Pilots who fly first-person-view quads keep asking us for a cheap five-inch frame they can race, crash and mend at the field. I'd like a bare true-X quadcopter frame, 205 mm between diagonal motors, sold as a kit. The buyer adds everything electrical. Plan on 500 a year. It should sell for about $30, so the parts can't cost us more than $15. A bad crash should cost the pilot one cheap part, changed with hand tools, not a new frame.

It has to take what people already own:
- 127 mm propellers, running no higher than 27 mm above the motor's base.
- Motors with M3 holes on 16 and 19 mm circles, and a shaft end that needs 7 mm of clear hole. The usual M3 x 6 motor screws mustn't go more than 4 mm into the motor.
- One or two 1.6 mm circuit boards, with M3 holes on a 20 or 30.5 mm square.
- A camera 28 mm wide and tall at the nose, on a bracket with an M2.5 screw.
- A battery about 35 mm wide on a 12 mm strap.
- A small video transmitter that gets tied down, with a 1/4-36 antenna socket.

Keep the bare frame under 60 mm high so it fits our carry case. The buyer's gear weighs about 420 g and I want roughly a 500 g craft, so aim for 82 g. If you go over, tell me what we got for it. Each motor pulls up to 10 N and weighs 35 g with its propeller. A hard landing puts about 50 N on one motor mount. Motors idle near 3,000 rpm and hover near 10,000, and the frame shouldn't ring at either speed, because that upsets the gyro. It'll land in wet grass and gravel, so stop the motor mounts' edges and undersides getting chewed up.

---

**What flying and crashing ask of an arm**

The frame has no driven axis. It holds four motors still and survives the ground. Each motor sits 102.5 mm from the centre, so an arm is a long, thin cantilever. Thrust is 10 N and a hard landing is 50 N, so the landing sizes the strength. The gyro sizes the stiffness: idle is 50 Hz, hover is about 170 Hz, and the arm's first bending mode must avoid both.

A straight fall from 1 m brings 0.5 kg x 9.81 x 1 m = 4.9 J to one tip. No arm near this weight will absorb that, so arms must be cheap to replace.

**Four loose arms between two plates**

A one-piece cross is the simplest frame and needs no root joint. One broken arm scraps all of it, though, and the cross wastes much of the sheet it is cut from. I choose four separate 3 mm arms, clamped between two identical 2 mm centre plates. A broken arm then costs one piece about 112 mm long.

**Glass-epoxy, and the 11 g it costs**

The arm's beam is 16.7 x 3 mm, so I = 16.7 x 3³ / 12 = 37.6 mm⁴. The free length is 60.5 mm from the end of the plates' lobes, or 67 mm from the outermost bolt if the lobes give no help. I compare materials at that size.

- **Moulded glass-filled nylon**, at about 8 GPa, puts the first mode at 45 to 53 Hz, right on idle. It also needs a tool.
- **Aluminium sheet** adds some 29 g over the laminate pieces and stays bent after a crash.
- **Carbon laminate** is about 2.5 times as stiff as glass-epoxy and saves about 11 g, but costs several times as much for the same area.
- **Woven glass-epoxy (FR4)**, at 22 GPa, lifts 0.9 to 1.2 mm under 10 N (FL³/3EI). With 37 g of motor, propeller and guard on the end, the mode lies at 75 to 88 Hz, before the arm's own weight and any give in the plates, which lower it.

The $15 parts limit decides for FR4. It also doesn't conduct, so a chafed motor wire can't short through the frame, and it doesn't swell in wet grass as plywood would.

Arms of 2.5 mm would save 6 g but drop the mode to 57 to 67 Hz, too near idle. I keep 3 mm.

At 50 N the stress at the bolt hole is 50 x 67 / (13.5 x 3² / 6) = 165 MPa, against about 415 MPa for the laminate.

**Three screws at each root**

An M3 bolt with a lock nut crosses the arm 35.5 mm from the frame's centre, measured along the arm. A standoff's screw crosses it at 30.4 mm, and a board-stack screw on the centre line further in. The bolt and the standoff screw sit in two round holes, so the arm can't pivot. The holes lie off the centre line and neighbouring arms need them mirrored, so I turn every second arm over and all four stay one piece.

Between the arm roots the two centre plates carry the bending alone. Their narrowest section is the waist: 45.2 mm, less the 14 mm centre opening and two 3 mm strap slots, leaves 25.2 mm. If 1.5 mm plates bent as two separate leaves, the hard landing would give 50 x 72.5 / (2 x 25.2 x 1.5² / 6) = 192 MPa. They would reach 415 MPa at 50 x 415 / 192 = 108 N, before the arm does at 125 N. So I make them 2 mm thick, which adds about 6 g. The landing then gives 50 x 72.5 / (2 x 25.2 x 2² / 6) = 108 MPa.

**Propellers and camera set the height**

Neighbouring propeller tips pass 18 mm apart and clear the standoffs by 6.3 mm. Seen from above, the front tips just reach the edge of the top plate, so the two must be kept apart in height.

With 25 mm standoffs the top plate would be 27 mm above the arm's face, level with the propeller. The 28 mm camera wouldn't fit under it either. Standoffs of 35 mm leave 10 mm over the propeller and let the camera stand between the front pair, which are 31 mm apart face to face. A round notch in the top plate, up to 32 mm wide, gives the camera room to tilt upward if it is set forward on its slot.

**Boards, strap and wires**

Diagonal slots in the plates and arms let a loosened stack screw slide from the 30.5 mm square to the 20 mm one without being pulled out. Each post has a steel nut, two nylon spacers and a top nut. With two boards fitted, the lower spacer has 2.6 mm of thread and the upper one 4.4 mm.

The battery hangs underneath, where a crash can crush it between gravel and the screw heads and set it on fire. It needs a tough padded sleeve that comes off with it; the sleeve's weight and cost have to be worked out, and its protection drop-tested. The battery's strap passes through 15 x 3 mm slots in both plates, and the arm roots are notched to let it by. The strap covers most of the centre opening, so the battery leads go round the plates' waist. Motor wires are tied along the arms.

The top plate has two chevron openings for the transmitter's tie and a 7 mm hole for the antenna socket.

**Soft guards outside the motor joint**

Each motor mount gets a TPU tray with a 2.2 mm floor and a rim round the laminate's edge. If the motor screws clamped that floor, an M3 x 6 would reach only 0.8 mm into the motor, and the joint would creep loose. So the floor has 6 mm windows. The heads pass through, seat on the arm and leave 3 mm in the motor. The guard holds by its own grip, 0.6 mm tight across the mount.

**Making 500 kits**

Arms and plates are drilled and routed from sheet. That needs no tool, and a new shape costs only a new cutting path. Every inside corner suits a 2 mm cutter.

The guards number 2,000 a year. Printing them at some 20 minutes each would take nearly 670 machine hours, so I mould them in a simple two-plate mould. That asks for draft on the outside and in the windows.

Everything else is stock M3. One screw length, 12 mm, serves the arm bolts, stack screws and standoff screws. It leaves 5 mm of thread in a standoff.

**Assembly and changing an arm**

1. Lay the arms on the lower plate, alternately face up and face down, and add the upper plate.
2. Fit the arm bolts and lock nuts, then the stack screws and nuts, then the standoffs.
3. Add the spacers and board nuts, then the top plate.
4. Push the guards on from below.

To change an arm, take off the battery, strap, guard and motor, cut the ties on its wires, remove the arm's three screws and pull it outward. The top plate stays on. The job needs a 2 mm key, a 5.5 mm spanner, a key for the motor's own screws, and removable threadlocker for the screws without a lock nut. The front arm bolts lie only 1 mm outside the top plate's edge, so they need the short leg of an L-key, not a straight driver.

**Check against the brief**

- **205 mm true X, 127 mm propellers:** met, with 18 mm between tips and 10 mm under the top plate.
- **Motors, boards, camera, strap, antenna:** met. The motor slots span the 16 and 19 mm circles, the shaft's hole is 7.3 mm for the 7 needed, and the screws enter the motor by 3 mm of the 4 allowed. A 35 mm battery fits between the rows of lock nuts, which are 49.9 mm apart. The plates are 3 mm apart with nothing between them at the camera slot, so each kit still needs a plain 3 mm nylon spacer with an M3 hole, to slip in there round the camera's screw.
- **Height under 60 mm:** met, 50 mm from bolt tips to screw heads.
- **Mass 82 g:** missed. Arms 37, centre plates 23, top plate 7, guards 7 and bought parts 24 make about 98 g, so the craft weighs about 518 g before the battery's sleeve. The extra buys the cheaper sheet and the stronger centre plates.
- **10 N thrust and 50 N landing:** thrust is met: two motors on one side give 2 x 10 x 72.5 / (2 x 25.2 x 2² / 6) = 43 MPa in the plates. The landing is to be tested: its nominal 165 MPa at the arm's bolt hole and 108 MPa in the plates are well under 415, but leave out the plates' twist and the higher stress at the edges of holes and openings.
- **No ringing at idle or hover:** the estimate of 75 to 88 Hz lies between them, but give in the plates could lower it towards idle, and the motors pass through it on every throttle-up. To be tested.
- **One cheap part per crash:** to be tested. A broken arm is one piece to change. It absorbs only about 1 J before it breaks, so a 1 m fall on one tip can break it. By calculation it goes at 125 N, and the plates, bending as separate leaves, only at 50 x 415 / 108 = 192 N. That leaves out the plates' twist and the higher stress at their openings, so crash tests must still show that the arm goes first.
- **Protected mounts:** the edges and undersides are covered, except for the top 0.4 mm of the edge and the floor's openings; wear and grip are to be tested. A 28 mm motor still overhangs the guard by almost 4 mm at the side notches.
- **Battery safe in a crash:** missed. The sleeve's padding has still to be worked out, and so has its size, which needs the length and depth of the packs that pilots own.
- **$15 of parts:** not costed; the whole kit, with the sleeve and the 2 mm plates, must be priced before release. FR4 sheet, one arm shape, one centre plate shape and stock screws serve it.

The model that follows has no battery sleeve, and its parts list leaves out the camera's loose 3 mm spacer, which must be added to each kit. Please don't sell any kits until the sleeve is made, and both it and the centre plates have passed their crash tests.

design.py (build123d, millimetres) builds the pieces and their assembly, and ends with product, the parts list, where each made piece names the folder of its shop programs. Its other words: bodies: what moves as one, the first standing still; joins: how the copies of a body hold; joints: a tree, each at 0 in the pose drawn; stops: copies that meet at the end of a range; order: each copy with the way it comes from, and how far; show: about six seconds of the product at work; carries: the load of its use; yearly: how many are made in a year; spec: the ratings, loads, sizes and flows of such a product; tools: tool points with their payload.

FILE: design.py
"""Five-inch true-X quadcopter frame, sold bare: the buyer fits motors, boards and battery. The nose points to -X."""

import math

from build123d import *


# Layout
WHEELBASE = 205
MOTOR_R = WHEELBASE / 2
ARM_ANGLE = 45
ARM_T, PLATE_T, TOP_PLATE_T = 3, 2, 1.5  # thinner centre plates would break before an arm
STACK_SMALL, STACK_LARGE = 20, 30.5  # M3 flight controller patterns, 20 x 20 and 30.5 x 30.5
STANDOFF_X, STANDOFF_Y = 25, 18
BOLT_X, BOLT_Y = 22.5, 27.7
CENTRE_D = 14
M3, M3_PITCH = 3, 0.5
M3_HOLE = 3.2  # holes and slots in the laminate

# Arm; U runs outward from the motor's axis, V across
ARM_W = 16.7
ROOT_GAP = 4  # between the mitres of neighbouring roots
ROOT_POINT_R = 0.4
SPARE_R, SPARE_D = 51.7, 3
FLARE_U = -13.5
EAR_U, EAR_V = 5.3, 12.5
NOTCH_R = 5.5
TIP_U, TIP_V, FLANK_R = 16.7, 1.75, 70
FORK_U = 12
PAD_CORNER_R = 0.7
RELIEF_D = 7.3  # clears the motor's shaft and circlip
RELIEF_FROM, RELIEF_TO, RELIEF_W, RELIEF_BLEND = -11.8, 3.9, 3.3, 5
MOTOR_PCD_SMALL, MOTOR_PCD_LARGE = 16, 19  # M3 motor patterns, 16 x 16 and 16 x 19
MOTOR_SLOT_FROM, MOTOR_SLOT_TO = 7, MOTOR_PCD_LARGE / 2

# Centre plate
LOBE_R, LOBE_CORNER_R = 42, 2
WAIST_Y, WAIST_R = 22.6, 10
NOSE_X, NECK_Y, NECK_R = -37.3, 19.3, 3
TAIL_X = 26  # floor of the hollow behind the standoffs
STRAP_Y, STRAP_L, STRAP_W = 15, 15, 3  # passes a 12 mm battery strap
CAMERA_X, CAMERA_L, CAMERA_W = -27.3, 12.8, 2.8

# Top plate
HORN = (-37.7, 15.5)
HORN_R, HORN_TIP_R = 19, 1
SHOULDER, SHOULDER_R = (-31, 24.6), 9
SIDE_R = 95
HIP, HIP_R = (30.3, 22.1), 5
POINT_X, POINT_R = 38.5, 7
CAMERA_NOTCH_X = -17.6
SCALLOP_Y, SCALLOP_R, SCALLOP_SWEEP, SCALLOP_END_R, SCALLOP_MOUTH = 16.5, 17, 32, 4.7, 17.8
CHEVRON_X, CHEVRON_Y = 5.1, 6.7
CHEVRON_END, CHEVRON_APEX = (4.7, 8.3), (7.3, 12.5)  # inner and outer edge, from CHEVRON_X
CHEVRON_R = 1.2
ANTENNA_X, ANTENNA_D = 31.2, 7  # passes a 1/4-36 SMA socket

# Motor guard
GUARD_WALL, GUARD_FLOOR, GUARD_RIM = 1.7, 2.2, 2.6
GUARD_HEEL_R = 18.5
GUARD_H = GUARD_FLOOR + GUARD_RIM
GUARD_TONGUE_U, GUARD_GROOVE_R = 16.4, 0.5
GUARD_GRIP = 0.3  # the soft rim is stretched this far on each side of the pad
GUARD_EDGE, GUARD_LEAD_IN = 0.3, 0.5
GUARD_DRAFT, WINDOW_DRAFT = 3, 2  # degrees, on the outer wall and in the floor's openings
WINDOW_W = 6  # passes ISO 7380 and ISO 4762 M3 heads, so that the motor screws seat on the arm and clamp no soft plastic

# Bought standoff
STANDOFF_D, STANDOFF_L = 5, 35
STANDOFF_PLAIN = 2  # left smooth at each end of the diamond knurl
STANDOFF_EDGE = 0.2
KNURL_TEETH, KNURL_ROWS, KNURL_DEPTH = 16, 11, 0.1
THREAD_DEPTH, TAP_DRILL, DRILL_DEPTH, DRILL_POINT = 8, 2.5, 10, 118
THREAD_MOUTH = 3.2

# Bought fasteners: ISO 7380, ISO 4032, ISO 10511 and nylon spacers, all M3
LONG_SCREW, SHORT_SCREW = 12, 6
HEAD_D, HEAD_H, HEAD_RIM, HEAD_TOP_D, KEY_AF, KEY_DEPTH, TIP_CHAMFER = 5.7, 1.65, 0.25, 2.5, 2, 1.1, 0.35
NUT_AF, NUT_H, NUT_MOUTH = 5.5, 2.4, 0.2
LOCK_NUT_H, LOCK_COLLAR_D, LOCK_COLLAR_R = 4, 5.2, 0.6
SPACER_H, SPACER_STUD = 6, 6
SPACER_SOCKET = 5
SPACER_LIFT, SPACER_GAP = 0.2, 1.1  # the posts are only finger-loose until the boards are fitted
BOARD_T = 1.6  # the buyer's boards lie between the spacers and under the board nuts

# Heights; the frame stands on the tips of its arm bolts
UPPER_FACE = LONG_SCREW
UPPER_Z = UPPER_FACE - PLATE_T
ARM_Z = UPPER_Z - ARM_T
LOWER_Z = ARM_Z - PLATE_T
TOP_Z = UPPER_FACE + STANDOFF_L
LOWER_SPACER_Z = UPPER_FACE + NUT_H + SPACER_LIFT
UPPER_SPACER_Z = LOWER_SPACER_Z + SPACER_H + SPACER_GAP
BOARD_SEAT_Z = UPPER_SPACER_Z + SPACER_H
BOARD_NUT_Z = BOARD_SEAT_Z + SPACER_STUD - NUT_H

QUADRANTS = [(1, 1), (-1, 1), (-1, -1), (1, -1)]
ARM_ANGLES = [ARM_ANGLE + 90 * k for k in range(4)]
STACK_POSTS = [(i * STACK_LARGE / 2, j * STACK_LARGE / 2) for i, j in QUADRANTS]
STANDOFFS = [(i * STANDOFF_X, j * STANDOFF_Y) for i, j in QUADRANTS]
ARM_BOLTS = [(i * BOLT_X, j * BOLT_Y) for i, j in QUADRANTS]
STACK_SLOT_FROM, STACK_SLOT_TO = (side / math.sqrt(2) for side in (STACK_SMALL, STACK_LARGE))
ON_BASE = (Align.CENTER, Align.CENTER, Align.MIN)


def turned(point, angle):
    x, y, _ = Vector(point).rotate(Axis.Z, angle)
    return x, y


ARM_HOLES = [turned(point, -ARM_ANGLE) for point in (STANDOFFS[0], ARM_BOLTS[0])]


def corners(sketch, *points):
    """The sketch's corners nearest to these points and to their mirror images across X."""
    return [sketch.vertices().sort_by_distance((x, side * y, 0))[0] for x, y in points for side in ((1, -1) if y else (1,))]


def radial_slots(inner, outer, width):
    """Four slots on the diagonals, between two radii."""
    with BuildSketch() as slots:
        with PolarLocations((inner + outer) / 2, 4, start_angle=45):
            SlotCenterToCenter(outer - inner, width)
    return slots.sketch


def pad_outline(beam):
    """The motor pad about the motor's axis, with this length of beam."""
    with BuildSketch() as pad:
        with BuildLine():
            Polyline((-beam, 0), (-beam, ARM_W / 2), (FLARE_U, ARM_W / 2))
            TangentArc((FLARE_U, ARM_W / 2), (-EAR_U, EAR_V), tangent=(1, 0))
            RadiusArc((-EAR_U, EAR_V), (EAR_U, EAR_V), -NOTCH_R)
            RadiusArc((EAR_U, EAR_V), (TIP_U, TIP_V), FLANK_R)
            Line((TIP_U, TIP_V), (FORK_U, TIP_V))
            CenterArc((FORK_U, 0), TIP_V, 90, 90)
            mirror(about=Plane.XZ)
        make_face()
        fillet(corners(pad, (-EAR_U, EAR_V), (EAR_U, EAR_V), (TIP_U, TIP_V)), PAD_CORNER_R)
    return pad.sketch


def motor_openings():
    """The keyhole relief and the four screw slots about the motor's axis."""
    taper = math.degrees(math.acos((RELIEF_D - RELIEF_W) / 2 / RELIEF_TO))
    throat = (-math.sqrt(RELIEF_D**2 - RELIEF_W**2) / 2, RELIEF_W / 2)
    with BuildSketch() as openings:
        with BuildLine():
            tip = CenterArc((RELIEF_TO, 0), RELIEF_W / 2, 0, taper)
            flank = Line(tip @ 1, turned((RELIEF_D / 2, 0), taper))
            RadiusArc(flank @ 1, throat, -RELIEF_D / 2)
            Line(throat, (RELIEF_FROM, RELIEF_W / 2))
            CenterArc((RELIEF_FROM, 0), RELIEF_W / 2, 90, 90)
            mirror(about=Plane.XZ)
        make_face()
        fillet(corners(openings, throat), RELIEF_BLEND)
        add(radial_slots(MOTOR_SLOT_FROM, MOTOR_SLOT_TO, M3_HOLE))
    return openings.sketch


def make_arm():
    """About the frame's centre, along X. Neighbouring arms are the same piece turned over."""
    pad, openings = pad_outline(MOTOR_R), motor_openings()
    mitre = ROOT_GAP / math.sqrt(2)
    strap_edge = STRAP_Y + STRAP_W / 2
    root_point = turned((strap_edge - ARM_W / math.sqrt(2), strap_edge), -ARM_ANGLE)
    with BuildPart() as arm:
        with BuildSketch() as outline:
            with Locations((MOTOR_R, 0)):
                add(pad)
            with Locations((mitre, 0)):
                Rectangle(WHEELBASE, WHEELBASE, rotation=-ARM_ANGLE, align=Align.MIN, mode=Mode.INTERSECT)
            Circle(CENTRE_D / 2, mode=Mode.SUBTRACT)
            with Locations(turned((0, STRAP_Y), -ARM_ANGLE)):  # lets the battery strap through between the plates' slots
                SlotOverall(STRAP_L, STRAP_W, rotation=-ARM_ANGLE, mode=Mode.SUBTRACT)
            fillet(outline.vertices().sort_by_distance((*root_point, 0))[0], ROOT_POINT_R)
        extrude(amount=ARM_T)
        with BuildSketch():
            with Locations((MOTOR_R, 0)):
                add(openings)
            with Locations(((STACK_SLOT_FROM + STACK_SLOT_TO) / 2, 0)):
                SlotCenterToCenter(STACK_SLOT_TO - STACK_SLOT_FROM, M3_HOLE)  # follows the plates' slot
        extrude(amount=ARM_T, mode=Mode.SUBTRACT)
        with Locations(*ARM_HOLES):  # the standoff screw passes the arm as the bolt does
            Hole(M3_HOLE / 2)
        with Locations((SPARE_R, 0)):
            Hole(SPARE_D / 2)
    return arm.part


def make_centre_plate():
    """One above and one below the arms."""
    side_x, side_y = turned((LOBE_R, ARM_W / 2), ARM_ANGLE)
    end_x, end_y = turned((LOBE_R, -ARM_W / 2), ARM_ANGLE)
    waist_x = side_x - (side_y - WAIST_Y)
    neck_x = end_x - (end_y - NECK_Y)
    stack_slots = radial_slots(STACK_SLOT_FROM, STACK_SLOT_TO, M3_HOLE)
    with BuildPart() as plate:
        with BuildSketch() as outline:
            with BuildLine():
                Polyline((end_x, end_y), (side_x, side_y), (waist_x, WAIST_Y), (-waist_x, WAIST_Y), (-side_x, side_y), (-end_x, end_y), (-neck_x, NECK_Y))
                mirror(about=Plane.XZ)
                ThreePointArc((-neck_x, NECK_Y), (NOSE_X, 0), (-neck_x, -NECK_Y))
                ThreePointArc((end_x, end_y), (TAIL_X, 0), (end_x, -end_y))
            make_face()
            fillet(corners(outline, (waist_x, WAIST_Y), (-waist_x, WAIST_Y)), WAIST_R)
            fillet(corners(outline, (side_x, side_y), (-side_x, side_y)), LOBE_CORNER_R)
            fillet(corners(outline, (-neck_x, NECK_Y)), NECK_R)
        extrude(amount=PLATE_T)
        with BuildSketch():  # the lower plate has the same slots
            Circle(CENTRE_D / 2)
            add(stack_slots)
            with Locations((0, STRAP_Y), (0, -STRAP_Y)):
                SlotOverall(STRAP_L, STRAP_W)
            with Locations((CAMERA_X, 0)):
                SlotOverall(CAMERA_L, CAMERA_W)
        extrude(amount=PLATE_T, mode=Mode.SUBTRACT)
        with Locations(*STANDOFFS, *ARM_BOLTS):
            Hole(M3_HOLE / 2)
    return plate.part


def scallop():
    """The hooked oval in each side of the top plate, open toward +Y."""
    with BuildSketch() as cut:
        with BuildLine():
            floor = JernArc((0, SCALLOP_Y), (1, 0), SCALLOP_R, SCALLOP_SWEEP)
            end = JernArc(floor @ 1, floor % 1, SCALLOP_END_R, 180 - SCALLOP_SWEEP)
            Line(end @ 1, (0, (end @ 1).Y))
            mirror(about=Plane.YZ)
        make_face()
        with Locations((0, SCALLOP_Y + SCALLOP_END_R)):
            Rectangle(SCALLOP_MOUTH, SCALLOP_R, align=(Align.CENTER, Align.MIN))
    return cut.sketch


def chevron():
    """A tie opening of the top plate, pointing to +X."""
    with BuildSketch() as cut:
        with BuildLine():
            Polyline((CHEVRON_APEX[1], 0), (CHEVRON_END[1], CHEVRON_Y), (CHEVRON_END[0], CHEVRON_Y), (CHEVRON_APEX[0], 0))
            mirror(about=Plane.XZ)
        make_face()
        fillet(cut.vertices(), CHEVRON_R)
    return cut.sketch


def make_top_plate():
    side_cut, tie_cut = scallop(), chevron()
    with BuildPart() as plate:
        with BuildSketch() as outline:
            with BuildLine():
                TangentArc((CAMERA_NOTCH_X, 0), HORN, tangent=(0, 1))
                RadiusArc(HORN, SHOULDER, HORN_R)
                RadiusArc(SHOULDER, HIP, SIDE_R)
                Line(HIP, (POINT_X, 0))
                mirror(about=Plane.XZ)
            make_face()
            for point, radius in ((HORN, HORN_TIP_R), (SHOULDER, SHOULDER_R), (HIP, HIP_R), ((POINT_X, 0), POINT_R)):
                fillet(corners(outline, point), radius)
            with PolarLocations(0, 2):
                add(side_cut, mode=Mode.SUBTRACT)
        extrude(amount=TOP_PLATE_T)
        with BuildSketch():
            with Locations((CHEVRON_X, 0)), PolarLocations(0, 2):
                add(tie_cut)
        extrude(amount=TOP_PLATE_T, mode=Mode.SUBTRACT)
        with Locations((ANTENNA_X, 0)):
            Hole(ANTENNA_D / 2)
        with Locations(*STANDOFFS):
            Hole(M3_HOLE / 2)
    return plate.part


def grown_pad(amount):
    """The pad's outline moved outward, in true lines and arcs."""
    edges = offset(pad_outline(2 * GUARD_HEEL_R), amount, kind=Kind.INTERSECTION).wire().order_edges()
    with BuildSketch() as grown:
        with BuildLine():
            for edge, following in zip(edges, edges[1:] + edges[:1]):
                if edge.geom_type == GeomType.LINE:
                    Line(edge @ 0, following @ 0)
                else:
                    ThreePointArc(edge @ 0, edge @ 0.5, following @ 0)
        make_face()
    return grown.sketch


def guard_blank():
    """The guard's outside, before its pocket and windows: widest at the rim, drafted toward the floor."""
    rim = grown_pad(GUARD_WALL)
    with BuildPart() as blank:
        with BuildSketch() as outline:
            add(rim)
            with Locations((FORK_U - TIP_V, 0)):
                Rectangle(GUARD_TONGUE_U - FORK_U + TIP_V, 2 * TIP_V, align=(Align.MIN, Align.CENTER))
            fillet(corners(outline, (GUARD_TONGUE_U, TIP_V / 2)), GUARD_GROOVE_R)
            Circle(GUARD_HEEL_R, mode=Mode.INTERSECT)
            fillet(corners(outline, (-GUARD_HEEL_R, ARM_W / 2 + GUARD_WALL)), PAD_CORNER_R)
        extrude(amount=GUARD_H)
        draft(blank.faces().sort_by(Axis.Z)[1:-1], Plane.XY.offset(GUARD_H), -GUARD_DRAFT)
        chamfer(blank.faces().sort_by(Axis.Z)[0].edges(), GUARD_EDGE)
        fillet(blank.faces().sort_by(Axis.Z)[-1].edges(), GUARD_EDGE)
    return blank.part


def guard_pocket():
    """The pad's seat, with a lead-in at its mouth. Its short wall grips the pad, and so has no draft."""
    seat, mouth = grown_pad(-GUARD_GRIP), Plane.XY.offset(GUARD_H - GUARD_LEAD_IN)
    with BuildPart() as pocket:
        with BuildSketch(mouth):
            add(seat)
        extrude(amount=GUARD_LEAD_IN)
        draft(pocket.faces().sort_by(Axis.Z)[1:-1], mouth, -45)
        extrude(pocket.faces().sort_by(Axis.Z)[0], amount=GUARD_RIM - GUARD_LEAD_IN)
    return pocket.part


def make_motor_guard():
    """A tray about the motor's axis, open toward the beam; its tongue fills the pad's fork."""
    blank, pocket = guard_blank(), guard_pocket()
    windows = radial_slots(MOTOR_PCD_SMALL / 2, MOTOR_PCD_LARGE / 2, WINDOW_W)
    with BuildPart() as guard:
        add(blank)
        add(pocket, mode=Mode.SUBTRACT)
        with BuildSketch():
            add(windows)
            Circle(RELIEF_D / 2)
        extrude(amount=GUARD_FLOOR, mode=Mode.SUBTRACT)
        draft(guard.faces(Select.LAST).filter_by_position(Axis.Z, GUARD_EDGE, GUARD_FLOOR - GUARD_EDGE), Plane.XY, WINDOW_DRAFT)
    return guard.part


def knurl():
    """The standoff's diamond knurl: crests and roots alternate round it and along it."""
    columns, rows = 2 * KNURL_TEETH, 2 * KNURL_ROWS

    def node(column, row):
        radius = STANDOFF_D / 2 - KNURL_DEPTH * ((column + row) % 2)
        return (*turned((radius, 0), 360 * column / columns), STANDOFF_PLAIN + (STANDOFF_L - 2 * STANDOFF_PLAIN) * row / rows)

    ends = [[node(column, row) for column in range(columns)] for row in (0, rows)]
    flanks = [[node(column, row), node(column + across, row), node(column, row + along)]
              for row in range(rows + 1) for column in range(row % 2, columns, 2)
              for across in (1, -1) for along in (1, -1) if 0 <= row + along <= rows]
    return Solid(Shell([Face(Wire.make_polygon(points)) for points in ends + flanks]))


def make_standoff():
    """Diamond-knurled between its plain ends, tapped M3 at both."""
    point = TAP_DRILL / 2 / math.tan(math.radians(DRILL_POINT / 2))
    middle = Plane.XY.offset(STANDOFF_L / 2)
    with BuildPart() as standoff:
        Cylinder(STANDOFF_D / 2, STANDOFF_PLAIN, align=ON_BASE)
        chamfer(standoff.edges().sort_by(Axis.Z)[0], STANDOFF_EDGE)
        mirror(about=middle)
        add(knurl())
        with BuildSketch(Plane.XZ):
            Polygon((0, 0), (THREAD_MOUTH / 2, 0), (M3 / 2, (THREAD_MOUTH - M3) / 2), (M3 / 2, THREAD_DEPTH), (TAP_DRILL / 2, THREAD_DEPTH), (TAP_DRILL / 2, DRILL_DEPTH), (0, DRILL_DEPTH + point), align=None)
        bore = revolve(axis=Axis.Z, mode=Mode.SUBTRACT)
        mirror(bore, about=middle, mode=Mode.SUBTRACT)
    return standoff.part


def make_button_screw(length):
    with BuildPart() as screw:
        with BuildSketch(Plane.XZ):
            with BuildLine():
                Polyline((HEAD_TOP_D / 2, HEAD_H), (0, HEAD_H), (0, -length), (M3 / 2 - TIP_CHAMFER, -length), (M3 / 2, TIP_CHAMFER - length), (M3 / 2, 0), (HEAD_D / 2, 0), (HEAD_D / 2, HEAD_RIM))
                RadiusArc((HEAD_D / 2, HEAD_RIM), (HEAD_TOP_D / 2, HEAD_H), -HEAD_D / 2)
            make_face()
        revolve(axis=Axis.Z)
        with BuildSketch(Plane.XY.offset(HEAD_H)):
            RegularPolygon(KEY_AF / 2, 6, major_radius=False)
        extrude(amount=-KEY_DEPTH, mode=Mode.SUBTRACT)
    return screw.part


def make_nut():
    corner = NUT_AF / math.sqrt(3)
    bevel = (corner - NUT_AF / 2) * math.tan(math.radians(30))
    with BuildPart() as nut:
        with BuildSketch(Plane.XZ):
            Polygon((M3 / 2, 0), (NUT_AF / 2, 0), (corner, bevel), (corner, NUT_H - bevel), (NUT_AF / 2, NUT_H), (M3 / 2, NUT_H), align=None)
        revolve(axis=Axis.Z)
        with BuildSketch():
            RegularPolygon(NUT_AF / 2, 6, major_radius=False)
        extrude(amount=NUT_H, mode=Mode.INTERSECT)
        chamfer(nut.edges().filter_by(GeomType.CIRCLE).group_by(SortBy.RADIUS)[0], NUT_MOUTH)
    return nut.part


def make_lock_nut():
    hexagon = make_nut()
    with BuildPart() as nut:
        add(hexagon)
        Cylinder(LOCK_COLLAR_D / 2, LOCK_NUT_H, align=ON_BASE)
        fillet(nut.edges().sort_by(Axis.Z)[-1], LOCK_COLLAR_R)
        Hole(M3 / 2)
    return nut.part


def make_spacer():
    with BuildPart() as spacer:
        with BuildSketch():
            RegularPolygon(NUT_AF / 2, 6, major_radius=False)
        extrude(amount=SPACER_H)
        Cylinder(M3 / 2, SPACER_H + SPACER_STUD, align=ON_BASE)
        chamfer(spacer.edges().sort_by(Axis.Z)[-1], TIP_CHAMFER)
        Cylinder(M3 / 2, SPACER_SOCKET, align=ON_BASE, mode=Mode.SUBTRACT)
    return spacer.part


def upright(points, z):
    return [Location((x, y, z)) for x, y in points]


def inverted(points, z):
    return [Location((x, y, z), (180, 0, 0)) for x, y in points]


if __name__ == "__main__":
    arm, centre_plate, top_plate = make_arm(), make_centre_plate(), make_top_plate()
    guard, standoff = make_motor_guard(), make_standoff()
    long_screw, short_screw = make_button_screw(LONG_SCREW), make_button_screw(SHORT_SCREW)
    nut, lock_nut, spacer = make_nut(), make_lock_nut(), make_spacer()
    face_up, face_down = Location((0, 0, ARM_Z)), Location((0, 0, UPPER_Z), (180, 0, 0))
    assembly = Compound(children=[
        Location((0, 0, LOWER_Z)) * centre_plate,  # Centre plate-1
        Location((0, 0, UPPER_Z)) * centre_plate,  # Centre plate-2
        *[Rot(Z=angle) * face * arm for angle, face in zip(ARM_ANGLES, (face_up, face_down) * 2)],  # Arm
        *[Rot(Z=angle) * Pos(MOTOR_R, 0, ARM_Z - GUARD_FLOOR) * guard for angle in ARM_ANGLES],  # Motor guard
        *[place * long_screw for place in upright(ARM_BOLTS, UPPER_FACE)],  # Arm bolt
        *[place * lock_nut for place in inverted(ARM_BOLTS, LOWER_Z)],  # Lock nut
        *[place * long_screw for place in inverted(STACK_POSTS, LOWER_Z)],  # Stack screw
        *[place * nut for place in upright(STACK_POSTS, UPPER_FACE)],  # Stack nut
        *[place * spacer for place in upright(STACK_POSTS, LOWER_SPACER_Z) + upright(STACK_POSTS, UPPER_SPACER_Z)],  # Spacer
        *[place * nut for place in upright(STACK_POSTS, BOARD_NUT_Z)],  # Board nut
        *[place * standoff for place in upright(STANDOFFS, UPPER_FACE)],  # Standoff
        *[place * long_screw for place in inverted(STANDOFFS, LOWER_Z)],  # Standoff screw
        Location((0, 0, TOP_Z)) * top_plate,  # Top plate-1
        *[place * short_screw for place in upright(STANDOFFS, TOP_Z + TOP_PLATE_T)],  # Top screw
    ])


def four(name, first=1):
    return [f"{name}-{first + k}" for k in range(4)]


def m3_thread(male, start, end):
    return {"male": male, "d": M3, "pitch": M3_PITCH, "from": [0, 0, start], "to": [0, 0, end]}


def turn_for(lift):
    """Degrees that lift an M3 thread so far."""
    return round(360 * lift / M3_PITCH)


def hand_thread(name, on, post, z, down, up):
    return {"name": name, "type": "screw", "on": on, "moves": name, "at": [*post, z], "axis": ABOVE, "pitch": M3_PITCH, "range": [down, up], "comes_out": True}


LAMINATE = "FR4"
GUARD_PLASTIC = "TPU"
MATT_BLACK = "#2b2c2e plastic"
ABOVE, BELOW = [0, 0, 1], [0, 0, -1]
NUT_TRAVEL = BOARD_NUT_Z - BOARD_SEAT_Z
NUT_TO_SEAT, NUT_TO_BOARD, NUT_OFF = turn_for(-NUT_TRAVEL), turn_for(BOARD_T - NUT_TRAVEL), turn_for(NUT_H + M3_PITCH)
LOWER_TO_SEAT, SPACER_OFF = turn_for(-SPACER_LIFT), turn_for(SPACER_STUD + M3_PITCH)
UPPER_HOME, UPPER_TO_BOARD = turn_for(SPACER_STUD - SPACER_SOCKET - SPACER_GAP), turn_for(BOARD_T - SPACER_GAP)
PAYLOAD_KG = 0.42  # motors, boards, camera and battery of a 500 g craft; an estimate
THRUST = 10  # newtons at full throttle, from one 2306 motor with a five-inch propeller
KNOCK = 50  # newtons on one pad in a hard landing, ten times the craft's weight
MOTORS = [[*turned((MOTOR_R, 0), angle), UPPER_Z] for angle in ARM_ANGLES]
LOWERS, UPPERS, BOARD_NUTS = ([f"{name} {k + 1}" for k in range(4)] for name in ("lower spacer", "upper spacer", "board nut"))
LOWER_SPACERS, UPPER_SPACERS = four("Spacer"), four("Spacer", 5)

product = {
    "name": "205 mm quadcopter frame",
    "yearly": 500,
    "pieces": {
        "Arm": {"folder": "arm", "material": LAMINATE, "finish": MATT_BLACK},
        "Centre plate": {"folder": "centre_plate", "material": LAMINATE, "finish": MATT_BLACK},
        "Top plate": {"folder": "top_plate", "material": LAMINATE, "finish": MATT_BLACK},
        "Motor guard": {"folder": "motor_guard", "material": GUARD_PLASTIC, "finish": "#f5482f plastic"},
        "Standoff": {"bought": f"round knurled aluminium standoff M3, female-female, {STANDOFF_D} x {STANDOFF_L}", "material": "aluminium 6061-T6", "finish": "#d8231f anodised aluminium", "grams": 1.4,
                     "threads": [m3_thread(False, 0, THREAD_DEPTH), m3_thread(False, STANDOFF_L, STANDOFF_L - THREAD_DEPTH)]},
        # The steel screws are tightened to 0.7 N m; those without a lock nut take removable threadlocker, which is not listed as a join
        "Arm bolt": {"bought": f"ISO7380 M3x{LONG_SCREW}", "finish": "blackened steel"},
        "Stack screw": {"bought": f"ISO7380 M3x{LONG_SCREW}", "finish": "blackened steel"},
        "Standoff screw": {"bought": f"ISO7380 M3x{LONG_SCREW}", "finish": "blackened steel"},
        "Top screw": {"bought": f"ISO7380 M3x{SHORT_SCREW}", "finish": "blackened steel"},
        "Lock nut": {"bought": "ISO10511 M3", "finish": "zinc steel"},
        "Stack nut": {"bought": "ISO4032 M3", "finish": "nickel"},
        "Board nut": {"bought": "ISO4032 M3", "finish": "nickel"},
        "Spacer": {"bought": f"nylon hex spacer M3, male-female, {SPACER_H} + {SPACER_STUD}", "material": "PA6", "finish": "#ecebd8 plastic", "grams": 0.19,
                   "threads": [m3_thread(False, 0, SPACER_SOCKET), m3_thread(True, SPACER_H, SPACER_H + SPACER_STUD)]},
    },
    # The frame has no drives and no electrics. Its only joints are the posts' spacers and top nuts, turned by hand to clamp the buyer's boards.
    "bodies": {"frame": ["Centre plate-1"], **{name: [copy] for name, copy in zip(LOWERS + UPPERS + BOARD_NUTS, LOWER_SPACERS + UPPER_SPACERS + four("Board nut"))}},
    # Each guard holds by its stretched rim and tongue. The buyer's M3 x 6 motor screws pass its windows, seat on the arm and enter the motor by 3 mm.
    "joins": [[guard, arm, "press"] for guard, arm in zip(four("Motor guard"), four("Arm"))],
    "joints": [
        *(hand_thread(name, "frame", post, LOWER_SPACER_Z, LOWER_TO_SEAT, SPACER_OFF) for name, post in zip(LOWERS, STACK_POSTS)),
        *(hand_thread(name, on, post, UPPER_SPACER_Z, UPPER_HOME, SPACER_OFF) for name, on, post in zip(UPPERS, LOWERS, STACK_POSTS)),
        *(hand_thread(name, on, post, BOARD_NUT_Z, NUT_TO_SEAT, NUT_OFF) for name, on, post in zip(BOARD_NUTS, UPPERS, STACK_POSTS)),
    ],
    "stops": [
        *({"joint": name, "at": LOWER_TO_SEAT, "between": [lower, nut]} for name, lower, nut in zip(LOWERS, LOWER_SPACERS, four("Stack nut"))),
        *({"joint": name, "at": UPPER_HOME, "between": [upper, lower]} for name, upper, lower in zip(UPPERS, UPPER_SPACERS, LOWER_SPACERS)),
        *({"joint": name, "at": NUT_TO_SEAT, "between": [nut, upper]} for name, nut, upper in zip(BOARD_NUTS, four("Board nut"), UPPER_SPACERS)),
    ],
    "order": [
        {"put": ["Centre plate-1"]},
        {"put": four("Arm"), "from": ABOVE, "travel": 10},
        {"put": ["Centre plate-2"], "from": ABOVE, "travel": 10},
        {"put": four("Arm bolt"), "from": ABOVE, "travel": 15},
        {"put": four("Lock nut"), "from": BELOW, "travel": 10},
        {"put": four("Stack screw"), "from": BELOW, "travel": 20},
        {"put": four("Stack nut"), "from": ABOVE, "travel": 10},
        {"put": four("Standoff screw"), "from": BELOW, "travel": 20},
        {"put": four("Standoff"), "from": ABOVE, "travel": 10},
        {"put": LOWER_SPACERS, "from": ABOVE, "travel": 35},
        {"put": UPPER_SPACERS, "from": ABOVE, "travel": 30},
        {"put": four("Board nut"), "from": ABOVE, "travel": 20},
        {"put": ["Top plate-1"], "from": ABOVE, "travel": 10},
        {"put": four("Top screw"), "from": ABOVE, "travel": 10},
        {"put": four("Motor guard"), "from": BELOW, "travel": 10},
    ],
    "show": [
        {"move": {name: LOWER_TO_SEAT for name in LOWERS}, "seconds": 0.5},
        {"move": {name: SPACER_OFF for name in UPPERS}, "seconds": 1.2},
        {"move": {name: UPPER_TO_BOARD for name in UPPERS}, "seconds": 1.2},
        {"move": {name: NUT_OFF for name in BOARD_NUTS}, "seconds": 1},
        {"move": {name: NUT_TO_BOARD for name in BOARD_NUTS}, "seconds": 1.2},
        {"move": {name: 0 for name in LOWERS + UPPERS + BOARD_NUTS}, "seconds": 1},
    ],
    "tools": [{"on": "Centre plate-2", "at": [0, 0, UPPER_FACE], "payload_kg": PAYLOAD_KG}],
    "carries": [{"on": ["Centre plate-2"], "newtons": round(9.81 * PAYLOAD_KG, 1)}],
    "spec": {
        "grams": 82,
        "size": [175, 175, 50],
        "mates": [["Centre plate-2", f"holes {STACK_LARGE}"], ["Centre plate-2", f"holes {STACK_SMALL}"], ["Arm-1", f"PCD {MOTOR_PCD_SMALL}"], ["Arm-1", f"PCD {MOTOR_PCD_LARGE}"]],
        "loads": [*({"on": arm, "newtons": THRUST, "way": ABOVE, "at": motor} for arm, motor in zip(four("Arm"), MOTORS)),
                  {"on": "Arm-1", "newtons": KNOCK, "way": ABOVE, "at": MOTORS[0]}],
    },
}
